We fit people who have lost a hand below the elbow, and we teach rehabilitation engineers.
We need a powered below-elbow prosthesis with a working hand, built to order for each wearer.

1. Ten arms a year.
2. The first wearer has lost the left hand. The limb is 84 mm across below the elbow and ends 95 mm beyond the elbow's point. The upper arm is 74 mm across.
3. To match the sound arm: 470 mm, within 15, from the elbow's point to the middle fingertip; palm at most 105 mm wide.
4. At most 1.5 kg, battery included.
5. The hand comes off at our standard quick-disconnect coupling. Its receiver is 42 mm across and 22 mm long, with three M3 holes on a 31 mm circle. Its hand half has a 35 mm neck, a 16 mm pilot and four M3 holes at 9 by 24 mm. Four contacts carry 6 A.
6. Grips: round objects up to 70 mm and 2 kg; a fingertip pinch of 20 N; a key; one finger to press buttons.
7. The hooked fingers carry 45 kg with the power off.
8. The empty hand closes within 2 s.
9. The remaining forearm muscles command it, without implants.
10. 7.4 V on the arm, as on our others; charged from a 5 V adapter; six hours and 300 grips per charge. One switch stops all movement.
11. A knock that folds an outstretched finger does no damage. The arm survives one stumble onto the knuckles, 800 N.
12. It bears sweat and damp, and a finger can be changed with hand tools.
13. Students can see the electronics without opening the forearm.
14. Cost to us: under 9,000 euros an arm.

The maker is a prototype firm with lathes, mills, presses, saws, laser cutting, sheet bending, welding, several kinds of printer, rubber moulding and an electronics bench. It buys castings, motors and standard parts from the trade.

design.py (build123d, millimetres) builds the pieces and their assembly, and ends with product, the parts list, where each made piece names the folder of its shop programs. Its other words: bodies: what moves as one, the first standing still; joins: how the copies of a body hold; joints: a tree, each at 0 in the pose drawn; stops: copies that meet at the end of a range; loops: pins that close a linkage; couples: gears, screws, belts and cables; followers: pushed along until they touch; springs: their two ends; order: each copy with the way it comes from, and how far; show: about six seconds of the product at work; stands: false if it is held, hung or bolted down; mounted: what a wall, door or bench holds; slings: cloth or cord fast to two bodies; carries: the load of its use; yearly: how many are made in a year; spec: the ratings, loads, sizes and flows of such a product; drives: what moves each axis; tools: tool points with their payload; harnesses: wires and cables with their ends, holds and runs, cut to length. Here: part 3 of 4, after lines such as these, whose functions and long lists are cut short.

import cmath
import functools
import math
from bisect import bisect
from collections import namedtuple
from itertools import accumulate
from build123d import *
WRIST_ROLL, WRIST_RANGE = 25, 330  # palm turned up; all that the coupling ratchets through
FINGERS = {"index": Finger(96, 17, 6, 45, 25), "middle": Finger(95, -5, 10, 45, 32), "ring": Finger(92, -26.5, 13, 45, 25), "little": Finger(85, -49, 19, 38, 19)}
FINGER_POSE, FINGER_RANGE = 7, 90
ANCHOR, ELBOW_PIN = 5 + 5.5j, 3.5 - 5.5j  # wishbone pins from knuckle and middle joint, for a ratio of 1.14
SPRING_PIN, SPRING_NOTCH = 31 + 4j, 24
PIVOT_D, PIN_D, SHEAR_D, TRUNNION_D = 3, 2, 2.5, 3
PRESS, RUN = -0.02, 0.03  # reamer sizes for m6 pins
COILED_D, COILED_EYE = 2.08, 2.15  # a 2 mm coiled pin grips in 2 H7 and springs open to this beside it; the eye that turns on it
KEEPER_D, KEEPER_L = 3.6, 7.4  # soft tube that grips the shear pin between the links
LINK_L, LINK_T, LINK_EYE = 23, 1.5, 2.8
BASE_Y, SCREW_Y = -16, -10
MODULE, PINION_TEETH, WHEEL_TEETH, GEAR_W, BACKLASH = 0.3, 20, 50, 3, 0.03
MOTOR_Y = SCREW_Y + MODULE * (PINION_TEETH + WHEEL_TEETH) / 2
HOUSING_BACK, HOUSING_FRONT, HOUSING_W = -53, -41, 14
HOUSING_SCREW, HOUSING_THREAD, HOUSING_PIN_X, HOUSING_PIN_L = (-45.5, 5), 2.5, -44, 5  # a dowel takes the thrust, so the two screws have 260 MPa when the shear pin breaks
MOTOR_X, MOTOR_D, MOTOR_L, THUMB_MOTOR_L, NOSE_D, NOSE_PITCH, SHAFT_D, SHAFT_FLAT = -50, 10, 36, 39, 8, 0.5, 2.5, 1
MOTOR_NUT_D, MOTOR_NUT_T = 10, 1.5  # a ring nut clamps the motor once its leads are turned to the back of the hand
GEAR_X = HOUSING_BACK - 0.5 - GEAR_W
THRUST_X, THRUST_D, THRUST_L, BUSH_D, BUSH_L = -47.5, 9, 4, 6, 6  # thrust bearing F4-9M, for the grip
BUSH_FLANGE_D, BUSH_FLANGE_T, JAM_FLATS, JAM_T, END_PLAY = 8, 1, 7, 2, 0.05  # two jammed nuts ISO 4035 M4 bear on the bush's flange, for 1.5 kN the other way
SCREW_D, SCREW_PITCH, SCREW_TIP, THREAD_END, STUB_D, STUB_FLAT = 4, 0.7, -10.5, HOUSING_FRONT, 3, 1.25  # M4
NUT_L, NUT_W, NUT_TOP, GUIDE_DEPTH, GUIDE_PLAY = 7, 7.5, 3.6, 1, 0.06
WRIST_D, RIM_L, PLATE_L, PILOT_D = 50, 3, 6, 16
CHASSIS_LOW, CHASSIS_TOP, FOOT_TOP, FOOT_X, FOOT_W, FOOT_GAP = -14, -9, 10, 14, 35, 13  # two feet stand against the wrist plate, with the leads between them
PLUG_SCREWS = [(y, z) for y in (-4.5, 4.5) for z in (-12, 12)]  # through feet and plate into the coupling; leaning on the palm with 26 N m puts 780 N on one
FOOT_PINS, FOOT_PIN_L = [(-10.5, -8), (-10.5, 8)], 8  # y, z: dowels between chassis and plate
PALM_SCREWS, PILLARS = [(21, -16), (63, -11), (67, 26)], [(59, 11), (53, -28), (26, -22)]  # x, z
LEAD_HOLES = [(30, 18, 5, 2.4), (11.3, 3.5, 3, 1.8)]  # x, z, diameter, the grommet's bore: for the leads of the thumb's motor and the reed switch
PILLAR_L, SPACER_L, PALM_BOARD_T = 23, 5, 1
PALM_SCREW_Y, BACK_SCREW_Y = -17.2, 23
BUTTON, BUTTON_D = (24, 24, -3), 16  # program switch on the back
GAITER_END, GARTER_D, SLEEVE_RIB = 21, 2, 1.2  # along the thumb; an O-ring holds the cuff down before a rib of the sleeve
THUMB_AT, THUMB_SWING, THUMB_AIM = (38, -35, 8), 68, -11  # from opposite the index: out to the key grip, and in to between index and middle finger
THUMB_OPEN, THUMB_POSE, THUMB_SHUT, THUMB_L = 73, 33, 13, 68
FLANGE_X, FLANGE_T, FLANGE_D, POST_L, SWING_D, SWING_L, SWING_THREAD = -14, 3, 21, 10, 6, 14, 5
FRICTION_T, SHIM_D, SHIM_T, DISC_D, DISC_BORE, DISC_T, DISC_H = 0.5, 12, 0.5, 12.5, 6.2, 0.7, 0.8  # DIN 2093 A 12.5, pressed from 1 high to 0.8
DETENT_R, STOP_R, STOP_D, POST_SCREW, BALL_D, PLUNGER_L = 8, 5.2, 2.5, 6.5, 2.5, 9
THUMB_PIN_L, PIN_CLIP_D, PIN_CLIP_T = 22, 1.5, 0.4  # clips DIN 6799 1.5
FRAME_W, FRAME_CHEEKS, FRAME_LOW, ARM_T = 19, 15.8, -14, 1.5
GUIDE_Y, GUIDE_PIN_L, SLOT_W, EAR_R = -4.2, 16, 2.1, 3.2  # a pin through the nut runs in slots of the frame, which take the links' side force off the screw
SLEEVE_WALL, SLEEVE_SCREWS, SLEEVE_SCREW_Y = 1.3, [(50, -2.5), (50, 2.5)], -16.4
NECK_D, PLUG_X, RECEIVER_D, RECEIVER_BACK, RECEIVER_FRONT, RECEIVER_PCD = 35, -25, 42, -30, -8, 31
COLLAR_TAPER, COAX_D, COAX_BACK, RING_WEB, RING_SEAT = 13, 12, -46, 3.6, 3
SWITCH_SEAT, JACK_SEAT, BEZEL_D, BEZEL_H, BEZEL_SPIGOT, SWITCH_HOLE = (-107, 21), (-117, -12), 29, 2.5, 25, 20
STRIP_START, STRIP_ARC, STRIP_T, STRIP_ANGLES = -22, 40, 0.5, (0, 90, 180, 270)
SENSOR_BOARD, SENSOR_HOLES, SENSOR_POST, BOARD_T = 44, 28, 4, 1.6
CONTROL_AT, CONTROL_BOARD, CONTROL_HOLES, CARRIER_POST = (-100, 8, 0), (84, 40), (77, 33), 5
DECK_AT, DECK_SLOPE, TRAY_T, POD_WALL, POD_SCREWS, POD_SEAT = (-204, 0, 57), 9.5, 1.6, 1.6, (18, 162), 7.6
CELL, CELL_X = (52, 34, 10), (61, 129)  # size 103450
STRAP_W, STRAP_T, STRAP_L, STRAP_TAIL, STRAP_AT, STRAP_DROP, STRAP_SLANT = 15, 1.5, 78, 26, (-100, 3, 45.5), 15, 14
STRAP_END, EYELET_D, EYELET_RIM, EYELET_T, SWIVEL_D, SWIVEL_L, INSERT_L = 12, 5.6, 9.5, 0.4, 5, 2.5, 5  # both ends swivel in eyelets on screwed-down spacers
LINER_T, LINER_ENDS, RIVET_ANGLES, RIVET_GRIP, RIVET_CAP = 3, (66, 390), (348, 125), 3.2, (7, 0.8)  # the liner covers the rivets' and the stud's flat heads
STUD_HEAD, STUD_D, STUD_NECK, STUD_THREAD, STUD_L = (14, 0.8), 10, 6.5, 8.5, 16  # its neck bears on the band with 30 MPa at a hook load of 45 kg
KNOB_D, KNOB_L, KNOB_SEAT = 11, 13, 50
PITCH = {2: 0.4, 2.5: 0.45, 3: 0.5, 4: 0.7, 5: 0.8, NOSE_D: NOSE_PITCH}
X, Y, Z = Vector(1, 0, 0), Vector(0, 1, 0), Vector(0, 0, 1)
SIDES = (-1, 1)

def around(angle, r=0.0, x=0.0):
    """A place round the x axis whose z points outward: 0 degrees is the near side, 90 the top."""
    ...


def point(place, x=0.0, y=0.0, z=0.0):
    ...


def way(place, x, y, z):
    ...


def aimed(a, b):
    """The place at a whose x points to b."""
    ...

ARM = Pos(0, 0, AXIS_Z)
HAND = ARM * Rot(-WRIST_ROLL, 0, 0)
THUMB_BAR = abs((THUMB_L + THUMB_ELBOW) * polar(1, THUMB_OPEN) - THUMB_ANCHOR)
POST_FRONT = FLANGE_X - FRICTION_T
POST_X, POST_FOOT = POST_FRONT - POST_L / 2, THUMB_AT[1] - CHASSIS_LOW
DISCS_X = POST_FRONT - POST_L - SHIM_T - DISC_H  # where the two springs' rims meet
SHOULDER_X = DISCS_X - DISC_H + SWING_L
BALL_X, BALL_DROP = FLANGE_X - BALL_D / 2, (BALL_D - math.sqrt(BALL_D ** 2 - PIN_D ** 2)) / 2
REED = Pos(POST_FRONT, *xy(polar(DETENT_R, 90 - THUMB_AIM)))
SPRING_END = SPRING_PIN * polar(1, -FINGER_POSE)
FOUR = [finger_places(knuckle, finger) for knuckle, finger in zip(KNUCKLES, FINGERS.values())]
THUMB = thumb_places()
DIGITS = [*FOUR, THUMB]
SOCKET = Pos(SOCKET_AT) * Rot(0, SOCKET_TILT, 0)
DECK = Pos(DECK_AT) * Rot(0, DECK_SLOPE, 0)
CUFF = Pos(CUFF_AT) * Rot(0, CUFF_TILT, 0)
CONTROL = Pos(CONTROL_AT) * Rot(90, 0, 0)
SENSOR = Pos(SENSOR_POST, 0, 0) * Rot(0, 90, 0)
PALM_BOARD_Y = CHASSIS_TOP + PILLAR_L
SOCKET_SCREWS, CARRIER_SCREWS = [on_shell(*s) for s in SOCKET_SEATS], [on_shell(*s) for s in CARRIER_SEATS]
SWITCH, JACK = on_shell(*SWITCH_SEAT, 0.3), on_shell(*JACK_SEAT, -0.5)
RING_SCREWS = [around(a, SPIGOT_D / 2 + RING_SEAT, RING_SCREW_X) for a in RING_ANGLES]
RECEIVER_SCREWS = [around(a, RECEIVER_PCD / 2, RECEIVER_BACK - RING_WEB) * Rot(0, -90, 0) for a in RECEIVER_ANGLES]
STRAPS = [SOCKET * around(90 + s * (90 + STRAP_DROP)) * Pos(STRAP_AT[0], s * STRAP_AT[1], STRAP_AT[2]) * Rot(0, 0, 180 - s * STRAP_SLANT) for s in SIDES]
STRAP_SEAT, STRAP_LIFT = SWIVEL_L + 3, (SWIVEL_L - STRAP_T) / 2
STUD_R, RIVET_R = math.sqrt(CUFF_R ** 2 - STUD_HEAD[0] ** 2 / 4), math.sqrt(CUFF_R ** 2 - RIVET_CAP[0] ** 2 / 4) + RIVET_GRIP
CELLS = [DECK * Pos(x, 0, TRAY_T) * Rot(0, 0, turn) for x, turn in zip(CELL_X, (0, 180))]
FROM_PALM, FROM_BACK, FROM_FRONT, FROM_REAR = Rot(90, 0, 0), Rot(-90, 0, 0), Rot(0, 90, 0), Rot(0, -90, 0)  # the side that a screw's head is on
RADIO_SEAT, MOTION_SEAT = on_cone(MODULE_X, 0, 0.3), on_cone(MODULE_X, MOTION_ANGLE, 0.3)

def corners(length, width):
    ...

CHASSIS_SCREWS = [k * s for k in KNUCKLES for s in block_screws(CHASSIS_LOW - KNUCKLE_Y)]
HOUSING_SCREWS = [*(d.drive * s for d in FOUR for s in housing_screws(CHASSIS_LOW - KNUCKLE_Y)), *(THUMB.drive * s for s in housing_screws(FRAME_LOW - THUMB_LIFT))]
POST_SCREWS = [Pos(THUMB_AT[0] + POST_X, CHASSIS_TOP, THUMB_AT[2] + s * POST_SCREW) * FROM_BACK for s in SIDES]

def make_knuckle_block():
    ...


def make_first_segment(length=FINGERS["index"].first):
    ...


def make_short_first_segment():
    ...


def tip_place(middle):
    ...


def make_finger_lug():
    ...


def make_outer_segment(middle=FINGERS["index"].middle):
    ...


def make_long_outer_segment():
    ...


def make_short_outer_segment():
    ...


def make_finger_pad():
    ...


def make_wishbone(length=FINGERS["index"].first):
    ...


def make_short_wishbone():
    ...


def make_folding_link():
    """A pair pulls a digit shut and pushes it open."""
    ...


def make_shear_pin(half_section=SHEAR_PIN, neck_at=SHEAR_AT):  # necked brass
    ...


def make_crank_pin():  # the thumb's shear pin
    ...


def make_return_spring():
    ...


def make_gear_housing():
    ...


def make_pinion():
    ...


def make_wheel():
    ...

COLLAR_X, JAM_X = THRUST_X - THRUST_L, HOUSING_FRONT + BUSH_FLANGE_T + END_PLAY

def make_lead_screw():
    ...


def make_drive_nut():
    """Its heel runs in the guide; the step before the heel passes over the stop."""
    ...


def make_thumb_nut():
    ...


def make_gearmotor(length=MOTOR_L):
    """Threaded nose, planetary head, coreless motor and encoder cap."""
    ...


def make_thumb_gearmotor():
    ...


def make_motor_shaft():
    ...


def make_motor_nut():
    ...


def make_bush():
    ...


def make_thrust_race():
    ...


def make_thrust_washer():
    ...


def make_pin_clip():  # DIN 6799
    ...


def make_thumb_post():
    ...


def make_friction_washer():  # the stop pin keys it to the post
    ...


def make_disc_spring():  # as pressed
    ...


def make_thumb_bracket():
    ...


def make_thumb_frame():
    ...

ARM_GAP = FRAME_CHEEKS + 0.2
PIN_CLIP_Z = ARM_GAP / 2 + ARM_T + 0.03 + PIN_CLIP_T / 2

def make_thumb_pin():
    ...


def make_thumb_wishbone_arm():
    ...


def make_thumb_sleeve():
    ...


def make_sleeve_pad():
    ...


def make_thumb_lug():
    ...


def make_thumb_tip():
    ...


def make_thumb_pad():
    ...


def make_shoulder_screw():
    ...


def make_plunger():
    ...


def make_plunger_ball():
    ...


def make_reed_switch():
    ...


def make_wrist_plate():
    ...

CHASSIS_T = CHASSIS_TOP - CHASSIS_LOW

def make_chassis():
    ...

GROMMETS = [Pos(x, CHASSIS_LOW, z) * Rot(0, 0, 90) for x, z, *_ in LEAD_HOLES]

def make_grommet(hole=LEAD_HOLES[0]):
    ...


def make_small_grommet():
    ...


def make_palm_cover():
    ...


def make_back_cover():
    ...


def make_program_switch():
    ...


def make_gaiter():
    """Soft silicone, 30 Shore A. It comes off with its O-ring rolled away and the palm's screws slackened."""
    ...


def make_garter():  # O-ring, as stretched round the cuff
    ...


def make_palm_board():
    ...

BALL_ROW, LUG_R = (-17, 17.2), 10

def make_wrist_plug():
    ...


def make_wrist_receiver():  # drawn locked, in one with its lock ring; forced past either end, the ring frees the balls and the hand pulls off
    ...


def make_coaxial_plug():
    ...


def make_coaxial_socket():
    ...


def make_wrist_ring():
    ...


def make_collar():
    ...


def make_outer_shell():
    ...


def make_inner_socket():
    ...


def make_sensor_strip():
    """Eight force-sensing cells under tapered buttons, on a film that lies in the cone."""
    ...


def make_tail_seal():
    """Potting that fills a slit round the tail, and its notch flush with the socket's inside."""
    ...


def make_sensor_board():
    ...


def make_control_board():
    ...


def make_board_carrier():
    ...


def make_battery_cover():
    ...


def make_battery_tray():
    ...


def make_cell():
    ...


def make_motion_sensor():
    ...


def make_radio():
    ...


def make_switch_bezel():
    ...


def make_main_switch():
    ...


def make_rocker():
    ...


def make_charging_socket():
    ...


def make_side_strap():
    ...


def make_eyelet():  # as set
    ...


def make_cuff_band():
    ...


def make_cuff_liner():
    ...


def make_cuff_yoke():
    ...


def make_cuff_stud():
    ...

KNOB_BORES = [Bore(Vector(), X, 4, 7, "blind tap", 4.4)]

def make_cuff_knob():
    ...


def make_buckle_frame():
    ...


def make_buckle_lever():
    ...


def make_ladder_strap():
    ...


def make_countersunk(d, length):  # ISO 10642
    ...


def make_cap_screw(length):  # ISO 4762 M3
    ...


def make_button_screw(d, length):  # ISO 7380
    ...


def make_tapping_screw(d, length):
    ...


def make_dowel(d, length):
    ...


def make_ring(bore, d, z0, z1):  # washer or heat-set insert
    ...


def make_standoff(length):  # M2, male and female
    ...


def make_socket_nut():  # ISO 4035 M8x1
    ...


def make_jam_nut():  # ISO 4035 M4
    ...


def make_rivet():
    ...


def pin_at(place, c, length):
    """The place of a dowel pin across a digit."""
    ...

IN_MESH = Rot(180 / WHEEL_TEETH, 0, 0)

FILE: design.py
LINK_Z, ARM_Z = (-NUT_W / 2 - 0.05 - LINK_T, NUT_W / 2 + 0.05), (-ARM_GAP / 2 - ARM_T, ARM_GAP / 2)

if __name__ == "__main__":
    block, first, outer, pad, wishbone, link, shear_pin, spring = make_knuckle_block(), make_first_segment(), make_outer_segment(), make_finger_pad(), make_wishbone(), make_folding_link(), make_shear_pin(), make_return_spring()
    housing, motor, shaft, pinion, wheel, lead_screw, nut = make_gear_housing(), make_gearmotor(), make_motor_shaft(), make_pinion(), make_wheel(), make_lead_screw(), make_drive_nut()
    bush, race, washer, jam_nut, wishbone_arm, strip, cell, strap = make_bush(), make_thrust_race(), make_thrust_washer(), make_jam_nut(), make_thumb_wishbone_arm(), make_sensor_strip(), make_cell(), make_side_strap()
    lug, pin_clip, drive_screw, insert = make_finger_lug(), make_pin_clip(), make_countersunk(2, 8), make_ring(3, 4, -INSERT_L, 0)
    assembly = Compound(children=[
        ARM * make_outer_shell(),  # Outer shell-1
        ARM * SOCKET * make_inner_socket(),  # Inner socket-1
        *[ARM * SOCKET * around(a) * strip for a in STRIP_ANGLES],  # Sensor strip
        *[ARM * SOCKET * around(a) * make_tail_seal() for a in STRIP_ANGLES],  # Tail seal
        ARM * SOCKET * SENSOR * make_sensor_board(),  # Sensor board-1
        ARM * SOCKET * RADIO_SEAT * make_radio(),  # Radio-1
        ARM * SOCKET * MOTION_SEAT * make_motion_sensor(),  # Motion sensor-1
        ARM * CONTROL * make_board_carrier(),  # Board carrier-1
        ARM * CONTROL * make_control_board(),  # Control board-1
        *[ARM * b * c * Pos(0, 0, BOARD_T) * make_tapping_screw(2.2, 6.5) for b, holes in ((SOCKET * SENSOR, (SENSOR_HOLES, SENSOR_HOLES)), (CONTROL, CONTROL_HOLES)) for c in corners(*holes)],  # Board screw
        *[ARM * s * make_tapping_screw(2.9, 13) for s in SOCKET_SCREWS + CARRIER_SCREWS],  # Shell screw
        ARM * SWITCH * FROM_REAR * make_switch_bezel(),  # Switch bezel-1
        ARM * SWITCH * Pos(0, 0, BEZEL_H) * make_main_switch(),  # Main switch-1
        ARM * SWITCH * Pos(0, 0, BEZEL_H) * make_rocker(),  # Rocker-1
        ARM * JACK * make_charging_socket(),  # Charging socket-1
        ARM * JACK * Pos(0, 0, -7.5) * make_socket_nut(),  # Socket nut-1
        ARM * DECK * make_battery_tray(),  # Battery tray-1
        *[ARM * c * cell for c in CELLS],  # Cell
        ARM * DECK * make_battery_cover(),  # Battery cover-1
        *[ARM * DECK * Pos(x, 0, POD_SEAT) * make_button_screw(3, 12) for x in POD_SCREWS],  # Battery screw
        *[ARM * DECK * Pos(x, 0, 0) * make_ring(3, 4, -3, 0) for x in POD_SCREWS],  # Deck insert
        *[ARM * s * Pos(x, 0, 0) * insert for x in (0, STRAP_L) for s in STRAPS],  # Insert
        *[ARM * s * Pos(0, 0, STRAP_LIFT) * strap for s in STRAPS],  # Side strap
        *[ARM * s * Pos(x, 0, STRAP_LIFT) * make_eyelet() for x in (0, STRAP_L) for s in STRAPS],  # Eyelet
        *[ARM * s * Pos(x, 0, 0) * make_ring(3.2, SWIVEL_D, 0, SWIVEL_L) for x in (0, STRAP_L) for s in STRAPS],  # Swivel
        *[ARM * s * Pos(0, 0, STRAP_SEAT) * make_button_screw(3, 10) for s in STRAPS],  # Strap screw
        *[ARM * s * Pos(STRAP_L, 0, SWIVEL_L) * make_ring(3.2, 7, 0, 0.5) for s in STRAPS],  # Strap washer
        *[ARM * s * Pos(STRAP_L, 0, SWIVEL_L + 0.5) * make_button_screw(3, 8) for s in STRAPS],  # Yoke screw
        ARM * CUFF * make_cuff_yoke(),  # Cuff yoke-1
        ARM * CUFF * make_cuff_band(),  # Cuff band-1
        ARM * CUFF * make_cuff_liner(),  # Cuff liner-1
        ARM * CUFF * around(270, KNOB_SEAT) * FROM_REAR * make_cuff_knob(),  # Cuff knob-1
        ARM * CUFF * around(270, STUD_R) * FROM_REAR * make_cuff_stud(),  # Cuff stud-1
        ARM * CUFF * make_buckle_frame(),  # Buckle frame-1
        ARM * CUFF * make_buckle_lever(),  # Buckle lever-1
        ARM * CUFF * make_ladder_strap(),  # Ladder strap-1
        *[ARM * CUFF * around(a, RIVET_R) * make_rivet() for a in RIVET_ANGLES],  # Rivet
        ARM * make_wrist_ring(),  # Wrist ring-1
        ARM * make_collar(),  # Collar-1
        *[ARM * s * make_button_screw(3, 6) for s in RING_SCREWS],  # Ring screw
        ARM * make_wrist_receiver(),  # Wrist receiver-1
        *[ARM * s * make_cap_screw(8) for s in RECEIVER_SCREWS],  # Receiver screw
        ARM * make_coaxial_plug(),  # Coaxial plug-1
        HAND * make_wrist_plug(),  # Wrist plug-1
        HAND * make_coaxial_socket(),  # Coaxial socket-1
        HAND * make_wrist_plate(),  # Wrist plate-1
        *[HAND * Pos(FOOT_X - 0.04, y, z) * FROM_FRONT * make_countersunk(3, 20) for y, z in PLUG_SCREWS],  # Plate screw
        *[HAND * Pos(PLATE_L - FOOT_PIN_L / 2, y, z) * FROM_FRONT * make_dowel(PIVOT_D, FOOT_PIN_L) for y, z in FOOT_PINS],  # Foot pin
        HAND * make_chassis(),  # Chassis-1
        HAND * GROMMETS[0] * make_grommet(),  # Grommet-1
        HAND * GROMMETS[1] * make_small_grommet(),  # Small grommet-1
        *[d.drive * housing for d in DIGITS],  # Gear housing
        *[d.drive * Pos(MOTOR_X, MOTOR_Y) * motor for d in FOUR],  # Gearmotor
        *[d.drive * Pos(MOTOR_X, MOTOR_Y) * shaft for d in FOUR],  # Motor shaft
        THUMB.drive * Pos(MOTOR_X, MOTOR_Y) * make_thumb_gearmotor(),  # Thumb gearmotor-1
        THUMB.drive * Pos(MOTOR_X, MOTOR_Y) * shaft,  # Thumb motor shaft-1
        *[d.drive * Pos(HOUSING_BACK, MOTOR_Y) * make_motor_nut() for d in DIGITS],  # Motor nut
        *[d.drive * Pos(GEAR_X, MOTOR_Y) * pinion for d in DIGITS],  # Pinion
        *[d.drive * Pos(GEAR_X, SCREW_Y) * IN_MESH * wheel for d in DIGITS],  # Wheel
        *[d.drive * Pos(0, SCREW_Y) * IN_MESH * lead_screw for d in DIGITS],  # Lead screw
        *[d.drive * Pos(HOUSING_FRONT, SCREW_Y) * bush for d in DIGITS],  # Bush
        *[d.drive * Pos(THRUST_X, SCREW_Y) * race for d in DIGITS],  # Thrust race
        *[d.drive * Pos(THRUST_X, SCREW_Y) * washer for d in DIGITS],  # Thrust washer
        *[d.drive * Pos(JAM_X + k * JAM_T, SCREW_Y) * FROM_FRONT * jam_nut for d in DIGITS for k in (0, 1)],  # Jam nut
        *[d.nut * nut for d in FOUR],  # Drive nut
        THUMB.nut * make_thumb_nut(),  # Thumb nut-1
        pin_at(THUMB.nut, GUIDE_Y * 1j, GUIDE_PIN_L) * make_dowel(PIN_D, GUIDE_PIN_L),  # Guide pin-1
        *[d.links * Pos(0, 0, z) * link for d in DIGITS for z in LINK_Z],  # Folding link
        *[d.links * Pos(LINK_L, 0) * FROM_FRONT * shear_pin for d in FOUR],  # Shear pin
        *[pin_at(d.links, LINK_L + 0j, KEEPER_L) * make_ring(SHEAR_D - 2 * RUN, KEEPER_D, 0, KEEPER_L) for d in FOUR],  # Pin keeper
        *[d.drive * Pos(HOUSING_PIN_X, BASE_Y - HOUSING_PIN_L / 2) * FROM_BACK * make_dowel(PIVOT_D, HOUSING_PIN_L) for d in DIGITS],  # Housing pin
        *[s * make_countersunk(HOUSING_THREAD, 8) for s in HOUSING_SCREWS],  # Housing screw
        *[HAND * s * drive_screw for s in CHASSIS_SCREWS],  # Drive screw
        *[d.root * block for d in FOUR],  # Knuckle block
        *[d.first * first for d in FOUR[:3]],  # First segment
        FOUR[3].first * make_short_first_segment(),  # Short first segment-1
        *[d.wishbone * wishbone for d in FOUR[:3]],  # Wishbone
        FOUR[3].wishbone * make_short_wishbone(),  # Short wishbone-1
        *[d.outer * lug for d in FOUR],  # Finger lug
        *[d.outer * outer for d in FOUR[::2]],  # Outer segment
        FOUR[1].outer * make_long_outer_segment(),  # Long outer segment-1
        FOUR[3].outer * make_short_outer_segment(),  # Short outer segment-1
        *[d.outer * tip_place(f.middle) * pad for d, f in zip(FOUR, FINGERS.values())],  # Finger pad
        *[d.root * aimed(ANCHOR, SPRING_END) * Pos(-COILED_D / 2, 0) * FROM_FRONT * spring for d in FOUR],  # Return spring
        *[pin_at(p, 0j, 16) * make_dowel(PIVOT_D, 16) for p in [d.first for d in DIGITS] + [THUMB.outer]],  # Knuckle pin
        *[pin_at(d.outer, 0j, 14) * make_dowel(PIVOT_D, 14) for d in FOUR],  # Joint pin
        *[pin_at(d.root, ANCHOR, 10) * make_dowel(COILED_D, 10) for d in FOUR],  # Anchor pin
        *[pin_at(d.outer, ELBOW_PIN, 8) * make_dowel(COILED_D, 8) for d in FOUR],  # Wishbone pin
        *[pin_at(d.first, SPRING_PIN, 12) * make_dowel(COILED_D, 12) for d in FOUR],  # Spring pin
        THUMB.root * make_thumb_post(),  # Thumb post-1
        *[HAND * s * make_cap_screw(10) for s in POST_SCREWS],  # Post screw
        THUMB.root * Pos(FLANGE_X - 0.05, -DETENT_R) * make_plunger(),  # Plunger-1
        THUMB.root * Pos(BALL_X, -DETENT_R) * make_plunger_ball(),  # Plunger ball-1
        THUMB.root * Pos(FLANGE_X + 1.8, STOP_R) * FROM_REAR * make_dowel(STOP_D, 8),  # Stop pin-1
        THUMB.root * REED * make_reed_switch(),  # Reed switch-1

        THUMB.root * Plane.YZ.offset(POST_FRONT).location * make_friction_washer(),  # Friction washer-1
        THUMB.root * Pos(POST_FRONT - POST_L, 0) * FROM_REAR * make_ring(SWING_D + 0.1, SHIM_D, 0, SHIM_T),  # Shim-1
        *[THUMB.root * Pos(DISCS_X, 0) * side * make_disc_spring() for side in (FROM_FRONT, FROM_REAR)],  # Disc spring
        THUMB.root * make_thumb_bracket(),  # Thumb bracket-1
        THUMB.root * Pos(SHOULDER_X, 0) * make_shoulder_screw(),  # Shoulder screw-1
        THUMB.root * Pos(FLANGE_X, 0, DETENT_R) * FROM_FRONT * make_dowel(3, 2),  # Magnet-1
        THUMB.first * make_thumb_frame(),  # Thumb frame-1
        *[THUMB.wishbone * Pos(0, 0, z) * wishbone_arm for z in ARM_Z],  # Thumb wishbone arm
        *[THUMB.wishbone * Pos(x, 0) * FROM_FRONT * make_thumb_pin() for x in (0, THUMB_BAR)],  # Thumb pin
        *[THUMB.wishbone * Pos(x, 0, s * PIN_CLIP_Z - PIN_CLIP_T / 2) * Rot(0, 0, turn) * pin_clip for x, turn in ((0, 0), (THUMB_BAR, 180)) for s in SIDES],  # Pin clip
        THUMB.links * Pos(LINK_L, 0) * FROM_FRONT * make_crank_pin(),  # Crank pin-1
        THUMB.first * make_thumb_sleeve(),  # Thumb sleeve-1
        *[THUMB.first * Pos(x, SLEEVE_SCREW_Y, z) * FROM_PALM * make_countersunk(2, 5) for x, z in SLEEVE_SCREWS],  # Sleeve screw
        THUMB.first * Pos(0, SLEEVE_SCREW_Y) * FROM_PALM * make_sleeve_pad(),  # Sleeve pad-1
        THUMB.outer * make_thumb_lug(),  # Thumb lug-1
        THUMB.outer * make_thumb_tip(),  # Thumb tip-1
        THUMB.outer * make_thumb_pad(),  # Thumb pad-1
        *[HAND * Pos(x, CHASSIS_TOP, z) * FROM_BACK * make_standoff(PILLAR_L) for x, z in PILLARS],  # Pillar
        HAND * Pos(0, PALM_BOARD_Y) * FROM_BACK * make_palm_board(),  # Palm board-1
        *[HAND * Pos(x, PALM_BOARD_Y + PALM_BOARD_T, z) * FROM_BACK * make_standoff(SPACER_L) for x, z in PILLARS],  # Spacer
        HAND * make_palm_cover(),  # Palm cover-1
        *[HAND * Pos(x, PALM_SCREW_Y, z) * FROM_PALM * drive_screw for x, z in PALM_SCREWS],  # Palm screw
        HAND * make_gaiter(),  # Gaiter-1
        THUMB.first * make_garter(),  # Garter-1
        HAND * make_back_cover(),  # Back cover-1
        *[HAND * Pos(x, BACK_SCREW_Y, z) * FROM_BACK * make_countersunk(2, 6) for x, z in PILLARS],  # Back screw
        HAND * Pos(BUTTON) * FROM_BACK * make_program_switch(),  # Program switch-1
    ])


# ================================================================ the product
ALLOY, BLACK, HARD, BRIGHT, GLOSS, MATT = "aluminium 7075-T6", "black anodised", "grey anodised", "aluminium", "#141418 plastic", "#24232b plastic"
MADE = {
    "Outer shell": ("resin", "clear"), "Inner socket": ("PETG", "#77767e plastic"), "Board carrier": ("PETG", MATT), "Battery tray": ("PETG", "#d9c62a plastic"), "Battery cover": ("PETG", "#fbf66a plastic"),
    "Sensor board": ("FR4", "green plastic"), "Control board": ("FR4", "#2c3a66 plastic"), "Palm board": ("FR4", "green plastic"), "Switch bezel": ("aluminium 6061-T6", BRIGHT),
    "Side strap": ("fabric", "black fabric"), "Cuff yoke": ("PETG", GLOSS), "Cuff band": ("PET", "clear"), "Cuff liner": ("foam", "dark grey foam"), "Cuff knob": ("aluminium 6061-T6", BLACK),
    "Cuff stud": ("stainless steel 303", "stainless steel"), "Thumb nut": (ALLOY, HARD), "Crank pin": ("brass C360", "brass"), "Friction washer": ("phosphor bronze", "bronze"),
    "Wrist ring": ("aluminium 6061-T6", BLACK), "Collar": ("ABS", "#d3cdcf plastic"), "Wrist plate": (ALLOY, BLACK), "Chassis": (ALLOY, BRIGHT),
    "Gear housing": (ALLOY, BRIGHT), "Pinion": ("stainless steel 303", "stainless steel"), "Wheel": ("brass C360", "brass"), "Lead screw": ("stainless steel 303", "stainless steel"), "Drive nut": (ALLOY, HARD),
    "Folding link": ("titanium grade 2", "stainless steel"), "Shear pin": ("brass C360", "brass"), "Finger lug": (ALLOY, BLACK), "Knuckle block": (ALLOY, BRIGHT), "First segment": (ALLOY, BLACK), "Short first segment": (ALLOY, BLACK),
    "Wishbone": ("titanium grade 2", "stainless steel"), "Short wishbone": ("titanium grade 2", "stainless steel"), "Return spring": ("stainless steel 304", "stainless steel"),
    "Outer segment": ("resin", GLOSS), "Long outer segment": ("resin", GLOSS), "Short outer segment": ("resin", GLOSS), "Finger pad": ("rubber NBR", "black rubber"), "Sleeve pad": ("rubber NBR", "black rubber"),
    "Thumb post": (ALLOY, HARD), "Thumb bracket": (ALLOY, HARD), "Thumb frame": (ALLOY, BLACK), "Thumb wishbone arm": ("brass C260", "brass"), "Thumb sleeve": ("resin", GLOSS), "Thumb tip": ("resin", GLOSS),
    "Thumb pad": ("rubber NBR", "black rubber"), "Palm cover": ("resin", MATT), "Back cover": ("resin", MATT), "Gaiter": ("silicone", "black rubber"), "Thumb lug": (ALLOY, BLACK)}
STANDARD = {
    "Board screw": "TAPPING 2.2x6.5", "Charging socket": "JACK 5.5x2.1", "Socket nut": "ISO4035 M8x1", "Battery screw": "ISO7380 M3x12", "Insert": f"INSERT M3x{INSERT_L}", "Strap screw": "ISO7380 M3x10", "Strap washer": "ISO7089 M3",
    "Yoke screw": "ISO7380 M3x8", "Ring screw": "ISO7380 M3x6", "Receiver screw": "ISO4762 M3x8", "Plate screw": "ISO10642 M3x20", "Jam nut": "ISO4035 M4",
    "Drive screw": "ISO10642 M2x8", "Housing screw": f"ISO10642 M{HOUSING_THREAD}x8", "Pin clip": "DIN6799 1.5", "Post screw": "ISO4762 M3x10", "Magnet": "MAGNET 3x2"}
BLACKENED = {"Shell screw": "TAPPING 2.9x13", "Sleeve screw": "ISO10642 M2x5", "Palm screw": "ISO10642 M2x8", "Back screw": "ISO10642 M2x6"}


def thread(male, d, start, end, pitch=None):
    return {"male": male, "d": d, "pitch": pitch or PITCH[d], "from": start, "to": end}


def unit(name, material, finish, grams, *threads, **more):
    return {"bought": name, "material": material, "finish": finish, "grams": grams, **({"threads": threads} if threads else {}), **more}


MOTOR = "coreless DC gear motor 10 mm, 6 V 3 W, 1 A peak, planetary gearbox {}:1, with encoder"
COUPLING = "quick-disconnect prosthetic wrist coupling with ball bearing and ratchet detents"
CONTACT = "coaxial slip ring contact, four poles, 6 A"
THRUST = "thrust ball bearing F4-9M, 4 x 9 x 4"
PLUNGER = "detent screw with sprung ball, M4, 9 long, heavy spring, 12 to 22 N"
ROCKER = "round rocker switch, hole 20, on-off, 10 A"
BUCKLE = "ratchet buckle with ladder strap, 14 mm"
pieces = {
    **{name: {"folder": name.lower().replace(" ", "_"), "material": material, "finish": finish} for name, (material, finish) in MADE.items()},
    **{name: {"bought": size} for name, size in STANDARD.items()},
    **{name: {"bought": size, "finish": "blackened steel"} for name, size in BLACKENED.items()},
    **{name: unit(MOTOR.format(ratio), "steel", "steel", grams, thread(True, NOSE_D, X * (HOUSING_BACK - MOTOR_X), X * (HOUSING_BACK - MOTOR_X + MOTOR_NUT_T + 1))) for name, ratio, grams in (("Gearmotor", 4, 18), ("Thumb gearmotor", 9, 19))},
    **{name: unit(MOTOR.format(ratio), "steel", "steel", 0.3) for name, ratio in (("Motor shaft", 4), ("Thumb motor shaft", 9))},
    **{name: unit(f"male-female hexagon standoff M2 x {length} + 3, 4 across flats, brass", "brass", "brass", round(0.115 * length, 2), thread(True, 2, Z * 0, Z * -3), thread(False, 2, Z * length, Z * (length - 3.5)))
       for name, length in (("Pillar", PILLAR_L), ("Spacer", SPACER_L))},
    **{name: unit(f"hardened stainless dowel pin {d} m6 x {length}, ISO 8734 C1", "hardened stainless steel 420", "stainless steel", round(0.006 * d * d * length, 2))
       for name, d, length in (("Knuckle pin", PIVOT_D, 16), ("Joint pin", PIVOT_D, 14), ("Stop pin", STOP_D, 8), ("Guide pin", PIN_D, GUIDE_PIN_L), ("Foot pin", PIVOT_D, FOOT_PIN_L))},
    **{name: unit(f"coiled pin ISO 8748 {PIN_D} x {length}, heavy duty, stainless", "hardened stainless steel 420", "stainless steel", round(0.018 * length, 2))
       for name, length in (("Anchor pin", 10), ("Wishbone pin", 8), ("Spring pin", 12))},
    "Housing pin": unit(f"stainless dowel pin {PIVOT_D} m6 x {HOUSING_PIN_L}, DIN 7", "stainless steel 303", "stainless steel", 0.27),
    "Thumb pin": unit(f"hinge pin {PIN_D} x {THUMB_PIN_L} with two clip grooves, hardened stainless", "hardened stainless steel 420", "stainless steel", 0.5),
    **{name: unit(f"grommet for a {d} mm hole in {CHASSIS_T} mm plate, bore {bore}", "rubber EPDM", "black rubber", round(0.007 * d * d, 2)) for name, (_, _, d, bore) in zip(("Grommet", "Small grommet"), LEAD_HOLES)},
    "Garter": unit(f"O-ring 28 x {GARTER_D}, NBR 70, stretched by a fifth as a boot clip", "rubber NBR", "black rubber", 0.4),
    "Deck insert": unit("glue-in threaded bush M3 x 3 for resin, brass", "brass", "brass", 0.15, thread(False, 3, Z * 0, Z * -3)),
    "Bush": unit("flanged bronze bush 4 x 6 x 7, flange 8 x 1", "phosphor bronze", "bronze", 1.1),
    "Motor nut": unit("slotted ring nut M8x0.5, 10 x 1.5, stainless", "stainless steel 303", "stainless steel", 0.3, thread(False, NOSE_D, X * 0, X * MOTOR_NUT_T)),
    "Pin keeper": unit(f"soft polyurethane tube {KEEPER_D} x 2.4, cut {KEEPER_L} long", "TPU", "black rubber", 0.05),
    "Shim": unit("shim washer DIN 988, 6 x 12 x 0.5, hardened", "hardened steel", "steel", 0.33),
    "Disc spring": unit("disc spring DIN 2093 A, 12.5 x 6.2 x 0.7, 660 N", "spring steel 51CrV4", "blackened steel", 0.51),
    "Eyelet": unit("eyelet with washer, bore 5, brass", "brass", "blackened steel", 0.35, set=True),
    "Swivel": unit(f"round spacer 3.2 x {SWIVEL_D} x {SWIVEL_L}, stainless", "stainless steel 303", "stainless steel", 0.23),
    "Rivet": unit("double-cap rivet 3 mm, flat caps 7 mm, nickelled brass", "brass", "steel", 0.5, set=True),
    "Tail seal": unit("skin-safe epoxy potting compound", "epoxy", "grey plastic", 0.1),
    "Thrust race": unit(THRUST, "bearing steel", "steel", 0.7), "Thrust washer": unit(THRUST, "bearing steel", "steel", 0.5),
    "Shoulder screw": unit(f"precision shoulder bolt, {SWING_D} by {SWING_L} shoulder, M{SWING_THREAD} thread with locking patch, class 12.9", "alloy steel 12.9", "blackened steel", 6.5, thread(True, SWING_THREAD, X * 1, X * 6)),
    "Plunger": unit(PLUNGER, "mild steel", "blackened steel", 0.67, thread(True, 4, X * -PLUNGER_L, X * 0)), "Plunger ball": unit(PLUNGER, "hardened steel", "steel", 0.06),
    "Reed switch": unit("reed sensor 3 x 10, potted, with leads", "epoxy", "black plastic", 0.2),
    "Program switch": unit("membrane switch 16 mm, self-adhesive, with leads", "PET", "dark grey plastic", 0.4),
    "Wrist plug": unit(COUPLING, "steel and aluminium", "blackened steel", 78, *(thread(False, 3, (0, y, z), (-7, y, z)) for y, z in PLUG_SCREWS)),
    "Wrist receiver": unit(COUPLING, "steel and aluminium", "steel", 48, thread(False, COAX_D, X * RECEIVER_BACK, X * PLUG_X, 1), *(thread(False, 3, point(s, z=-RING_WEB), point(s, z=-RING_WEB - 5)) for s in RECEIVER_SCREWS)),
    "Coaxial plug": unit(CONTACT, "PBT and brass", "#1f3a34 plastic", 11, thread(True, COAX_D, X * RECEIVER_BACK, X * PLUG_X, 1)), "Coaxial socket": unit(CONTACT, "PBT and brass", "black plastic", 6),
    "Sensor strip": unit("force-sensing resistor strip, 8 cells, with FFC tail", "PET", "#2f6b5c plastic", 1.2, flexible=True),
    "Radio": unit("Bluetooth serial module, 5 V 40 mA, with leads", "FR4", "#2d7a68 plastic", 3),
    "Motion sensor": unit("inertial sensor module in a case, I2C, 5 V 10 mA, with leads", "ABS", "#55585a plastic", 4),
    "Cell": unit("lithium polymer cell 103450, 3.7 V 2 Ah, 6 A, with protection board, whose thermistor cuts it off when hot", "cell in aluminium foil", "aluminium", 36),
    "Main switch": unit(ROCKER, "PA6", "black plastic", 4.1), "Rocker": unit(ROCKER, "PC", "black plastic", 1.6),
    "Buckle frame": unit(BUCKLE, "aluminium", "chrome", 6), "Buckle lever": unit(BUCKLE, "PA6", "black plastic", 3), "Ladder strap": unit(BUCKLE, "PA6", "black plastic", 7)}
pieces["Lead screw"]["threads"] = [thread(True, SCREW_D, X * THREAD_END, X * SCREW_TIP)]
pieces["Drive nut"]["threads"] = pieces["Thumb nut"]["threads"] = [thread(False, SCREW_D, X * -NUT_L / 2, X * NUT_L / 2)]
pieces["Cuff stud"]["threads"] = [thread(True, 4, X * STUD_THREAD, X * STUD_L)]
pieces["Cuff knob"]["threads"] = [thread(False, 4, X * 0, X * KNOB_BORES[0].depth)]
pieces["Cuff band"]["flexible"] = True


def copies(name, *numbers):
    return [f"{name}-{n}" for n in numbers]


def put(names, place=None, direction=(0, 0, 1), travel=30):
    """A step of the order: the copies come from a direction of their own frame."""
    return {"put": [names] if isinstance(names, str) else names, **({"from": way(place, *direction), "travel": travel} if place else {})}


def group(name, steps, *coming):
    return [{"group": name, "steps": steps}, put("@" + name, *coming)]


def joint(name, on, moves, place, axis=(0, 0, -1), kind="hinge", **more):
    return {"name": name, "type": kind, "on": on, "moves": moves, "at": place.position, "axis": way(place, *axis), **more}


bodies = {"forearm": ["Outer shell-1"], "rocker": ["Rocker-1"], "detent ball": ["Plunger ball-1"], "thumb bracket": ["Thumb bracket-1", "Shoulder screw-1", "Magnet-1", "Shim-1", *copies("Disc spring", 1, 2)],
          "hand": ["Wrist plug-1", "Coaxial socket-1", "Wrist plate-1", *copies("Plate screw", 1, 2, 3, 4), *copies("Foot pin", 1, 2), "Chassis-1", "Grommet-1", "Small grommet-1", *copies("Drive screw", *range(1, 17)), "Thumb post-1",
                   *copies("Post screw", 1, 2), "Plunger-1", "Stop pin-1", "Friction washer-1", "Reed switch-1", "Palm board-1", "Palm cover-1", "Back cover-1", "Gaiter-1", "Program switch-1",
                   *(c for name in ("Pillar", "Spacer", "Palm screw", "Back screw") for c in copies(name, 1, 2, 3))],
          "thumb first": ["Thumb frame-1", "Thumb sleeve-1", "Sleeve pad-1", "Garter-1", *copies("Sleeve screw", 1, 2), *copies("Knuckle pin", 5, 6)],
          "thumb outer": ["Thumb lug-1", "Thumb tip-1", "Thumb pad-1"], "thumb wishbone": [*copies("Thumb wishbone arm", 1, 2), *copies("Thumb pin", 1, 2), *copies("Pin clip", 1, 2, 3, 4)]}
joints = [joint("wrist", "forearm", "hand", HAND * Pos(BALL_ROW[0], 0), (1, 0, 0), range=[WRIST_ROLL + s * WRIST_RANGE / 2 for s in SIDES], holds_by=["Wrist plug-1", "Wrist receiver-1"],
                lifted=True),
          joint("thumb swing", "hand", "thumb bracket", THUMB.root * Pos(POST_X, 0), (-1, 0, 0), range=[THUMB_AIM, THUMB_SWING], holds_by=["Friction washer-1", "Thumb bracket-1"]),
          joint("detent", "hand", "detent ball", THUMB.root * Pos(BALL_X, -DETENT_R), (-1, 0, 0), "slide", range=[-BALL_DROP, 0.05]),
          joint("main switch", "forearm", "rocker", ARM * SWITCH * Pos(0, 0, BEZEL_H), (-1, 0, 0), range=[0, 20], holds_by=["Rocker-1", "Main switch-1"])]
stops = [*({"joint": "wrist", "at": end, "between": ["Wrist plug-1", "Wrist receiver-1"]} for end in joints[0]["range"]),
         *({"joint": "thumb swing", "at": end, "between": ["Thumb bracket-1", "Stop pin-1"]} for end in joints[1]["range"]),
         *({"joint": "thumb", "at": THUMB_POSE - end, "between": ["Thumb frame-1", "Thumb pin-1"]} for end in (THUMB_OPEN, THUMB_SHUT))]
# Every metal thread that fastens, in hand, wrist, straps and cuff, takes thread locker, which is not listed
joins = [["Collar-1", "Wrist ring-1", "glue"], ["Wrist ring-1", "Outer shell-1", "glue"], ["Coaxial socket-1", "Wrist plug-1", "press"], ["Switch bezel-1", "Outer shell-1", "glue"], ["Main switch-1", "Switch bezel-1", "snap"],
         *([c, "Inner socket-1", "glue"] for c in [*copies("Sensor strip", 1, 2, 3, 4), "Radio-1", "Motion sensor-1"]), *([c, "Battery tray-1", "glue"] for c in copies("Cell", 1, 2)),
         ["Cuff liner-1", "Cuff band-1", "glue"], *([c, "Inner socket-1", "glue"] for c in copies("Tail seal", 1, 2, 3, 4)), *([f"Eyelet-{n + k}", f"Side strap-{n}", "crimp"] for n in (1, 2) for k in (0, 2)),
         *([c, "Chassis-1", "press"] for c in copies("Foot pin", 1, 2)), ["Guide pin-1", "Thumb nut-1", "press"], *(["Crank pin-1", c, "press"] for c in copies("Folding link", 9, 10)), ["Sleeve pad-1", "Thumb sleeve-1", "glue"],
         *([c, "Outer shell-1", "glue"] for c in copies("Deck insert", 1, 2)), *([f"Insert-{2 * k + n}", host, "press"] for k, host in enumerate(("Inner socket-1", "Cuff yoke-1")) for n in (1, 2)),
         ["Garter-1", "Gaiter-1", "clamp"], ["Program switch-1", "Back cover-1", "glue"], ["Reed switch-1", "Thumb post-1", "glue"], ["Stop pin-1", "Thumb post-1", "press"],
         ["Magnet-1", "Thumb bracket-1", "glue"], ["Thumb tip-1", "Thumb lug-1", "glue"], ["Thumb pad-1", "Thumb tip-1", "glue"], *([c, "Thumb frame-1", "press"] for c in copies("Knuckle pin", 5, 6))]
loops, couples, drives, springs = [], [], [], []


def add_digit(n, name, d, root, carrier, base, motor, shaft, nut, links, bar, travel, rated, peak, speed):
    """Joints, couples and joins of one digit and its drive; gives the steps that build the drive."""
    housing, pinion, wheel, screw, bush, race, washer, motor_nut = (f"{p}-{n}" for p in ("Gear housing", "Pinion", "Wheel", "Lead screw", "Bush", "Thrust race", "Thrust washer", "Motor nut"))
    jam_nuts = copies("Jam nut", 2 * n - 1, 2 * n)
    bodies[carrier] += [housing, motor, motor_nut, bush, race, f"Housing pin-{n}", *copies("Housing screw", 2 * n - 1, 2 * n)]
    bodies.update({f"{name} rotor": [shaft, pinion], f"{name} screw": [screw, wheel, washer, *jam_nuts], f"{name} nut": [nut], f"{name} links": links})
    joints.extend([joint(name, root, f"{name} first", d.first, range=travel), joint(f"{name} outer", f"{name} first", f"{name} outer", d.outer), joint(f"{name} wishbone", root, f"{name} wishbone", d.wishbone),
                   joint(f"{name} nut", carrier, f"{name} nut", d.nut, (-1, 0, 0), "slide"), joint(f"{name} links", f"{name} nut", f"{name} links", d.links),
                   joint(f"{name} screw", carrier, f"{name} screw", d.drive * Pos(HOUSING_FRONT - BUSH_L / 2, SCREW_Y), (1, 0, 0)), joint(f"{name} rotor", carrier, f"{name} rotor", d.drive * Pos(MOTOR_X, MOTOR_Y), (1, 0, 0))])
    loops.extend([{"between": [f"{name} wishbone", f"{name} outer"], "at": point(d.wishbone, bar), "axis": way(d.root, 0, 0, 1)},
                  {"between": [f"{name} links", f"{name} first" if root == carrier else root], "at": point(d.links, LINK_L), "axis": way(d.root, 0, 0, 1)}])  # in a knock, and at home, a finger's pin leaves its slot's near end
    couples.extend([{"follows": f"{name} screw", "drive": f"{name} nut", "ratio": 360 / SCREW_PITCH, "between": [screw, nut]},
                    {"follows": f"{name} rotor", "drive": f"{name} screw", "ratio": -WHEEL_TEETH / PINION_TEETH, "between": [pinion, wheel]}])
    drives.append({"joint": name, "by": [motor, shaft], "rated": rated, "peak": peak, "speed": speed})
    joins.extend([[f"Housing pin-{n}", base, "press"], [bush, housing, "press"], [wheel, screw, "glue"], [pinion, shaft, "glue"]])
    front, rear = (d.drive, (1, 0, 0), 50), (d.drive, (-1, 0, 0), 50)
    return [put(housing), put(bush, *front), put([race, washer], *rear), *group(f"{name} motor", [put([motor, shaft]), put(pinion, *rear)], *front), put(motor_nut, *rear),
            *group(f"{name} spindle", [put(screw), put(wheel, *rear)], *rear), *(put(c, *front) for c in [*jam_nuts, nut]), put(links[0], d.drive, (0, 0, -1)), put(links[1], d.drive)]


# The motor has 4.55 mNm/A: 12,600 rpm unloaded at 6 V, and 15,500 on the cells' 7.4 V, which it bears for a stroke. Its bridge limits it to 1 A.
# Through 4:1, 2.5:1 and the greased M4 screw (31 % in all) the nut pulls 125 N at that limit, and runs 18 mm/s unloaded: a finger shuts empty in a second, at a mean 96 degrees a second.
# The crank makes 1.5 N m of the pull in mid-stroke (14 N at the pad) and 1.0 at the ends; the thumb, with 9:1, has 2.8 to 3.5 N m.
# The screw's lead angle of 3.6 degrees holds a grip without current.
finger_steps = []
FINGER_PIECES = [("First segment-1", "Wishbone-1", "Outer segment-1"), ("First segment-2", "Wishbone-2", "Long outer segment-1"), ("First segment-3", "Wishbone-3", "Outer segment-2"),
                 ("Short first segment-1", "Short wishbone-1", "Short outer segment-1")]
for n, ((name, f), d, (first, wishbone, outer)) in enumerate(zip(FINGERS.items(), FOUR, FINGER_PIECES), 1):
    block, lug, knuckle_pin, joint_pin, anchor_pin, wishbone_pin, spring_pin, spring, pad, shear_pin, keeper = (
        f"{p}-{n}" for p in ("Knuckle block", "Finger lug", "Knuckle pin", "Joint pin", "Anchor pin", "Wishbone pin", "Spring pin", "Return spring", "Finger pad", "Shear pin", "Pin keeper"))
    bodies["hand"] += [block, anchor_pin]
    bodies.update({f"{name} first": [first, knuckle_pin, joint_pin, spring_pin], f"{name} outer": [lug, outer, pad, wishbone_pin], f"{name} wishbone": [wishbone, spring]})  # the spring swings on its own
    joins += [[anchor_pin, block, "press"], [knuckle_pin, first, "press"], [joint_pin, first, "press"], [spring_pin, first, "press"], [wishbone_pin, lug, "press"], [outer, lug, "glue"], [pad, outer, "glue"], [keeper, shear_pin, "press"]]
    springs.append({"copy": spring, "from": ["hand", point(d.root * aimed(ANCHOR, SPRING_END), -COILED_D / 2)], "to": [f"{name} first", point(d.root * aimed(SPRING_END, ANCHOR), -COILED_D / 2)]})
    drive_steps = add_digit(n, name, d, "hand", "hand", "Chassis-1", f"Gearmotor-{n}", f"Motor shaft-{n}", f"Drive nut-{n}", [*copies("Folding link", 2 * n - 1, 2 * n), shear_pin, keeper],
                            abs(f.first + ELBOW_PIN - ANCHOR), [-FINGER_POSE, FINGER_RANGE - FINGER_POSE], 0.5, 1.5, 96)
    stops += [{"joint": name, "at": end - FINGER_POSE, "between": [first, block]} for end in (0, FINGER_RANGE)]
    finger_steps += [*group(f"{name} drive", drive_steps, HAND, (0, 1, 0), 40), put(copies("Housing screw", 2 * n - 1, 2 * n), HAND, (0, -1, 0)),
                     *group(f"{name} finger", [put(block), put(wishbone, d.wishbone, (1, 0, 0)), put(anchor_pin, d.root), put(spring, d.first, (0, 1, 0)), put(first, d.first, (0, 1, 0)), put([knuckle_pin, spring_pin], d.root),
                                               *group(f"{name} tip", [put(lug), put(outer, d.outer, (1, 0, 0))], d.first, (1, 0, 0)), put([joint_pin, wishbone_pin], d.root), put(pad, d.outer * tip_place(f.middle), (0, -1, 0))], d.root, (1, 0, 0), 50),
                     put(copies("Drive screw", *range(4 * n - 3, 4 * n + 1)), HAND, (0, -1, 0)), put(keeper, d.root, (0, -1, 0), 15), put(shear_pin, d.root, (0, 0, -1), 20)]

thumb_drive = add_digit(5, "thumb", THUMB, "thumb bracket", "thumb first", "Thumb frame-1", "Thumb gearmotor-1", "Thumb motor shaft-1", "Thumb nut-1", [*copies("Folding link", 9, 10), "Crank pin-1"],
                        THUMB_BAR, [THUMB_POSE - THUMB_OPEN, THUMB_POSE - THUMB_SHUT], 1, 3, 37)
bodies["thumb nut"] += ["Guide pin-1"]
thumb_steps = [put("Thumb frame-1"), put("Housing pin-5", THUMB.first, (0, -1, 0)), *group("thumb drive", thumb_drive, THUMB.first, (0, 1, 0)), put(copies("Housing screw", 9, 10), THUMB.first, (0, -1, 0)), put("Guide pin-1", THUMB.root),
               *group("thumb root", [put("Thumb bracket-1"), put("Magnet-1", THUMB.root, (-1, 0, 0))], THUMB.first, (-1, 0, 0)), put(["Knuckle pin-5", "Crank pin-1", "Thumb pin-1"], THUMB.root),
               put("Thumb wishbone arm-1", THUMB.root, (0, 0, -1)), put("Thumb wishbone arm-2", THUMB.root), put(copies("Pin clip", 1, 2), THUMB.wishbone, (-1, 0, 0), 6),
               put("Thumb sleeve-1", THUMB.first, (1, 0, 0), 70), put(copies("Sleeve screw", 1, 2), THUMB.first, (0, -1, 0)), put("Sleeve pad-1", THUMB.first, (0, -1, 0)),
               *group("thumb tip", [put("Thumb lug-1"), put("Thumb tip-1", THUMB.outer, (1, 0, 0))], THUMB.first, (1, 0, 0)),
               put(["Knuckle pin-6", "Thumb pin-2"], THUMB.root), put(copies("Pin clip", 3, 4), THUMB.wishbone, (1, 0, 0), 6), put("Thumb pad-1", THUMB.outer, (0, -1, 0)),
               *group("thumb post", [put("Thumb post-1"), put("Stop pin-1", HAND, (1, 0, 0)), put(["Plunger-1", "Plunger ball-1"], HAND, (-1, 0, 0)), put("Reed switch-1", HAND, (-1, 0, 0)),
                                     put("Friction washer-1", HAND, (1, 0, 0))], HAND, (-1, 0, 0)),
               *group("swing pivot", [put("Shoulder screw-1"), *(put(c, HAND, (1, 0, 0)) for c in [*copies("Disc spring", 2, 1), "Shim-1"])], HAND, (-1, 0, 0))]
hand_steps = [put("Chassis-1"), put(copies("Housing pin", 1, 2, 3, 4), HAND, (0, -1, 0)), put(["Grommet-1", "Small grommet-1"], HAND, (0, 1, 0)), put(copies("Foot pin", 1, 2), HAND, (-1, 0, 0)), put("Wrist plate-1", HAND, (-1, 0, 0)),
              *group("wrist coupling", [put(["Wrist receiver-1", "Wrist plug-1"]), put(["Coaxial plug-1", "Coaxial socket-1"], HAND, (-1, 0, 0), 40)], HAND, (-1, 0, 0)), put(copies("Plate screw", 1, 2, 3, 4), HAND, (1, 0, 0)),
              *finger_steps, put("Palm cover-1", HAND, (0, -1, 0), 40),
              *group("thumb", thumb_steps, HAND, (0, -1, 0), 40), put(copies("Post screw", 1, 2), HAND, (0, 1, 0), 40), put(copies("Pillar", 1, 2, 3), HAND, (0, 1, 0), 40),
              put("Palm board-1", HAND, (0, 1, 0)), put(copies("Spacer", 1, 2, 3), HAND, (0, 1, 0)), {"put": ["Gaiter-1"], "along": "Thumb sleeve-1"},  # stretched over the thumb, and tucked under the loose cover
              put(copies("Palm screw", 1, 2, 3), HAND, (0, -1, 0)), put("Garter-1", THUMB.first, (1, 0, 0), 80),
              *group("back", [put("Back cover-1"), put("Program switch-1", HAND, (0, 1, 0))], HAND, (0, 1, 0), 40), put(copies("Back screw", 1, 2, 3), HAND, (0, 1, 0)),
              *group("collar", [put("Wrist ring-1"), put("Collar-1", ARM, (-1, 0, 0), 40)], ARM, (-1, 0, 0), 50), put(copies("Receiver screw", 1, 2, 3), ARM, (-1, 0, 0))]
socket_steps = [put("Inner socket-1"), *(put(f"Insert-{n}", s) for n, s in enumerate(STRAPS, 1)),
                *({"put": [f"Sensor strip-{n}"], "path": [way(SOCKET, -1, 0, 0) * 14, way(SOCKET * around(a), -1, 0, -0.15) * 130]} for n, a in enumerate(STRIP_ANGLES, 1)),
                {"put": copies("Tail seal", 1, 2, 3, 4), "in_place": "poured"}, put("Radio-1", SOCKET * RADIO_SEAT), put("Motion sensor-1", SOCKET * MOTION_SEAT), put("Sensor board-1", SOCKET * SENSOR), put(copies("Board screw", 1, 2, 3, 4), SOCKET * SENSOR)]
cuff_steps = [put("Cuff band-1"), put(["Buckle frame-1", "Buckle lever-1", "Ladder strap-1"], CUFF, (1, 0, 0)), *(put(f"Rivet-{n}", CUFF * around(a)) for n, a in enumerate(RIVET_ANGLES, 1)),
              *group("yoke", [put("Cuff yoke-1"), *(put(f"Insert-{n}", s) for n, s in enumerate(STRAPS, 3))], CUFF, (0, 0, -1)), put("Cuff stud-1", CUFF), put("Cuff knob-1", CUFF, (0, 0, -1)), put("Cuff liner-1", CUFF, (-1, 0, 0))]
strap_steps = [step for n, s in enumerate(STRAPS, 1) for step in (
    *group(f"strap {n}", [put(f"Side strap-{n}"), *(put(copies(name, n, n + 2), s) for name in ("Eyelet", "Swivel"))], s, (1, 0, 0), 80), put(f"Strap screw-{n}", s))]
order = [put("Outer shell-1"), put(copies("Deck insert", 1, 2), DECK), put("Charging socket-1", JACK), put("Socket nut-1", JACK, (0, 0, -1), 20),
         *group("controller", [put("Board carrier-1"), put("Control board-1", CONTROL), put(copies("Board screw", 5, 6, 7, 8), CONTROL)], ARM, (-1, 0, 0), 240),
         *(put(f"Shell screw-{n}", s) for n, s in enumerate(CARRIER_SCREWS, 5)), put("Switch bezel-1", SWITCH), put(["Main switch-1", "Rocker-1"], SWITCH),
         *group("socket", socket_steps, SOCKET, (-1, 0, 0), 140), *(put(f"Shell screw-{n}", s) for n, s in enumerate(SOCKET_SCREWS, 1)),
         *group("hand", hand_steps, ARM, (1, 0, 0), 40), *(put(f"Ring screw-{n}", s) for n, s in enumerate(RING_SCREWS, 1)),
         *group("battery", [put("Battery tray-1"), put(copies("Cell", 1, 2), DECK)], DECK), put("Battery cover-1", DECK), put(copies("Battery screw", 1, 2), DECK),
         *strap_steps, *group("cuff", cuff_steps, SOCKET, (-1, 0, 0), 60), *(put(f"{name}-{n}", s) for n, s in enumerate(STRAPS, 1) for name in ("Strap washer", "Yoke screw"))]


# ================================================================ wiring
# Supply: two cells in series (BT1, BT2) give 7.4 V, 6 A at most; a resettable fuse (holds 3 A, and 5 A for seconds) and the main switch follow. The switch is the stop: it cuts VBAT, and with it every drive.
#   CHARGE 5 V 1.5 A from a USB adapter: charging socket, J4, and the charger U2, which gives the cells 0.8 A up to 8.4 V and balances them.
#   VBAT 7.4 V: control board J5, coaxial contact, palm board J1; 1.8 A without end, 5 A with all five motors at their limit.
#   +5V 0.15 A from U1 of the control board: controller, sensor board (J6), radio (J7), motion sensor (J8).
#   +3V3 0.05 A from U5 of the palm board: the hand's controller and the five encoders.
# Motors: a DRV8833 bridge each, limited to 1 A: index and middle on U2 (J2, J3), ring and little on U3 (J4, J5), thumb on U4 (J6); the encoders share those plugs.
#   The controller reads each bridge's current (AMPS1 to AMPS5) and their common FAULT. At power-up it opens each digit slowly until it stalls at home, and counts from there.
# Inputs: reed switch J7 and program switch J8 of the palm board; four sensor strips on J1 to J4 of the sensor board. The lead screws need no brakes.
WRIST_NETS = ["VBAT", "VBAT", "GND", "GND", "OPEN", "CLOSE"]
BUS_NETS = ["+5V", "GND", "S0", "S1", "S2", "S3", "FORCE_A", "FORCE_B"]
RADIO_NETS, MOTION_NETS = ["+5V", "GND", "TX", "RX"], ["+5V", "GND", "SDA", "SCL", "READY"]


def motor_nets(n):
    return [f"M{n}_A", f"M{n}_B", "GND", "+3V3", f"E{n}_A", f"E{n}_B"]


def strip_nets(n):
    return ["+5V", *(f"CELL{8 * (n - 1) + k}" for k in range(8)), "+5V"]


def end(copy, by, place, at, out, row, **more):
    return {"on": copy, "by": by, "at": point(place, *at), "out": way(place, *out), "row": way(place, *row), **more}


def harness(name, after, unit_end, board_copy, ref, frame, run, nets, wires, threaded=False, cover=None, **more):
    """From one unit to its socket on a board. run: lengths, holds, and points in the frame; wires: (size and colour, amps)."""
    return {"name": name, "after": after, "ends": {"unit": unit_end, "plug": {"board": board_copy, "ref": ref, "keyed": "its length and a numbered sleeve", "fitted_in_place": threaded}},
            "runs": [{"via": ["unit", *(point(frame, *step) if isinstance(step, tuple) else step for step in run), "plug"], **({"cover": cover} if cover else {})}],
            "wires": [[net, f"unit.{pin}", f"plug.{pin}", *wire] for pin, (net, wire) in enumerate(zip(nets, wires), 1)], **more}


def cores(size, amps, colours):
    return [(f"{size} {colour} silicone", amps) for colour in colours.split()]


def cell_leads(n, nets, mouth, side, row, cell_run, board_run):
    """A cell's own lead and the lead to the board part at a plug pair under the hatch."""
    pair = lambda other, toward: {"mates": other, "by": "XT30", "at": point(ARM, *mouth), "out": X * toward, "row": row, "keyed": "its length and a numbered sleeve"}
    own = harness(f"Cell {n}", "Main switch-1", end(f"Cell-{n}", "lead", ARM * CELLS[n - 1], (CELL[0] / 2, -7, 5), (1, 0, 0), (0, 1, 0), pitch=3), None, None, ARM, cell_run, nets, CELL_WIRES)
    own["ends"]["plug"] = pair(f"Cell lead {n}.unit", side)
    return own, harness(f"Cell lead {n}", "@controller", pair(f"Cell {n}.plug", -side), MAIN, f"BT{n}", ARM, board_run, nets, CELL_WIRES)


def on_thumb_motor(from_cap, angle):
    """A place on the thumb's motor. Its lead is turned back and tied there, so that only the loop to the grommet flexes."""
    return THUMB.drive * Pos(0, MOTOR_Y) * around(angle, MOTOR_D / 2, MOTOR_X + THUMB_MOTOR_L - from_cap)


MOTOR_WIRES = cores("AWG30", 0.35, "red black") + cores("AWG30", 0.01, "grey brown white blue")
WRIST_WIRES = cores("AWG24", 0.9, "red red black black") + cores("AWG28", 0.01, "white grey")
SIGNAL_WIRES = cores("AWG28", 0.04, "red black white grey yellow orange green blue")
CELL_WIRES, CONTACT_WIRES = cores("AWG20", 1.9, "red black"), cores("AWG30", 0.01, "white black")
PALM, MAIN, SENSE, LINER = "Palm board-1", "Control board-1", "Sensor board-1", ARM * SOCKET
harnesses = [
    *(harness(f"{name.title()} motor", PALM, end(f"Gearmotor-{n}", "lead", d.drive, (MOTOR_X + MOTOR_L - 2.5, MOTOR_Y + MOTOR_D / 2, 0), (-1, 1, 0), (0, 0, -1), pitch=1), PALM, f"J{n + 1}", d.drive,
              [19], motor_nets(n), MOTOR_WIRES) for n, (name, d) in enumerate(zip(FINGERS, FOUR), 1)),
    harness("Thumb motor", PALM, end("Thumb gearmotor-1", "lead", on_thumb_motor(2.5, 215), (0, 0, 0), (-1, 0, 0.6), (0, 1, 0), pitch=0.9), PALM, "J6", HAND,
            [40, *(point(on_thumb_motor(*p), z=1.7) for p in ((15, 215), (23, 160), (17, 105))), "tie", 66, (40, -45, 17), (35, -36, 20), (27, -28, 23), (24, -22, 21), "hole", 22], motor_nets(5), MOTOR_WIRES, threaded=True,
            holds={"tie": {"tie": "Thumb gearmotor-1", "at": point(on_thumb_motor(11, 105), z=1.3), "along": way(THUMB.drive, 1, 0, 0)},
                   "hole": {"by": "Grommet-1", "at": point(HAND * GROMMETS[0], CHASSIS_T / 2), "along": way(HAND, 0, 1, 0)}}),
    harness("Reed switch", PALM, end("Reed switch-1", "lead", THUMB.root * REED, (-POST_L, 0, 0), (-1, 0, 0), (0, 0, 1), pitch=0.9), PALM, "J7", HAND,
            [62, (10.5, -31, 0.5), (11.3, -23, 3), (11.3, -16, 3.5), (11.3, -6, 3.5), (17, -3, 5), (24, 1, 8)], ["REED", "GND"], CONTACT_WIRES, threaded=True),
    harness("Program switch", PALM, end("Program switch-1", "lead", HAND, BUTTON, (0, -1, 0), (0, 0, 1), pitch=1), PALM, "J8", HAND,
            [65, (21, 19, -2), (15, 16, 9), (9, 13, 5), (9, 13, -11), (14, 16.5, -13)], ["BUTTON", "GND"], CONTACT_WIRES),
    harness("Hand supply", PALM, end("Coaxial socket-1", "lead", HAND, (RIM_L, 0, 0), (1, 0, 0), (0, 0, -1), pitch=1.5), PALM, "J1", HAND, [35, (12, 1, -3), (25, -3, -6)], WRIST_NETS, WRIST_WIRES, threaded=True),

    harness("Wrist", "@controller", end("Coaxial plug-1", "JST XH 6", ARM, (COAX_BACK, 0, 0), (-1, 0, 0), (0, 0, 1)), MAIN, "J5", ARM, [85, (-60, -8, -4), (-72, -17, -10), (-80, -21, 3), (-77, -15, 15)], WRIST_NETS, WRIST_WIRES),
    harness("Main switch", "@controller", end("Main switch-1", "flag", ARM * SWITCH, (-2.4, 0, BEZEL_H - 20), (-1, 0, 0), (0, 1, 0), pitch=7), MAIN, "J3", ARM,
            [70, (-128, -24, 16), (-143, -28, 14), (-139, -27, 2)], ["FUSED", "VBAT"], cores("AWG20", 1.9, "red red")),
    harness("Charger", "@controller", end("Charging socket-1", "solder", ARM * JACK, (0, 0, -13), (0, 0, -1), (1, 0, 0), pitch=3), MAIN, "J4", ARM,
            [75, (-114, -14, -3), (-98, -8, 8), (-91, -5, 24), (-90, 0, 31)], ["CHARGE", "GND"], cores("AWG24", 1.5, "red black")),
    *cell_leads(1, ["CELLS", "MIDDLE"], (-131, -7, 32), 1, Y, [62, (-110, -7, 41), (-101, -9, 34), (-94, -11, 31), (-99, -15, 27), (-112, -9, 30)], [90, (-153, -11, 28), (-154, -27, 10), (-138, -25, -12)]),
    *cell_leads(2, ["MIDDLE", "GND"], (-97, 12.5, 26.5), -1, Z, [62, (-109, 7, 41), (-120, 9, 37), (-133, 13, 33), (-124, 14, 26)], [115, (-76, 8, 27), (-78, -6, 27), (-90, -15, 14), (-98, -20, -10), (-111, -22, -16)]),
    harness("Sensor bus", "@socket", {"board": SENSE, "ref": "J5"}, MAIN, "J6", ARM, [65, (-150, 6, 12), (-144, 4, 28), (-134, 4, 34)], BUS_NETS, SIGNAL_WIRES),
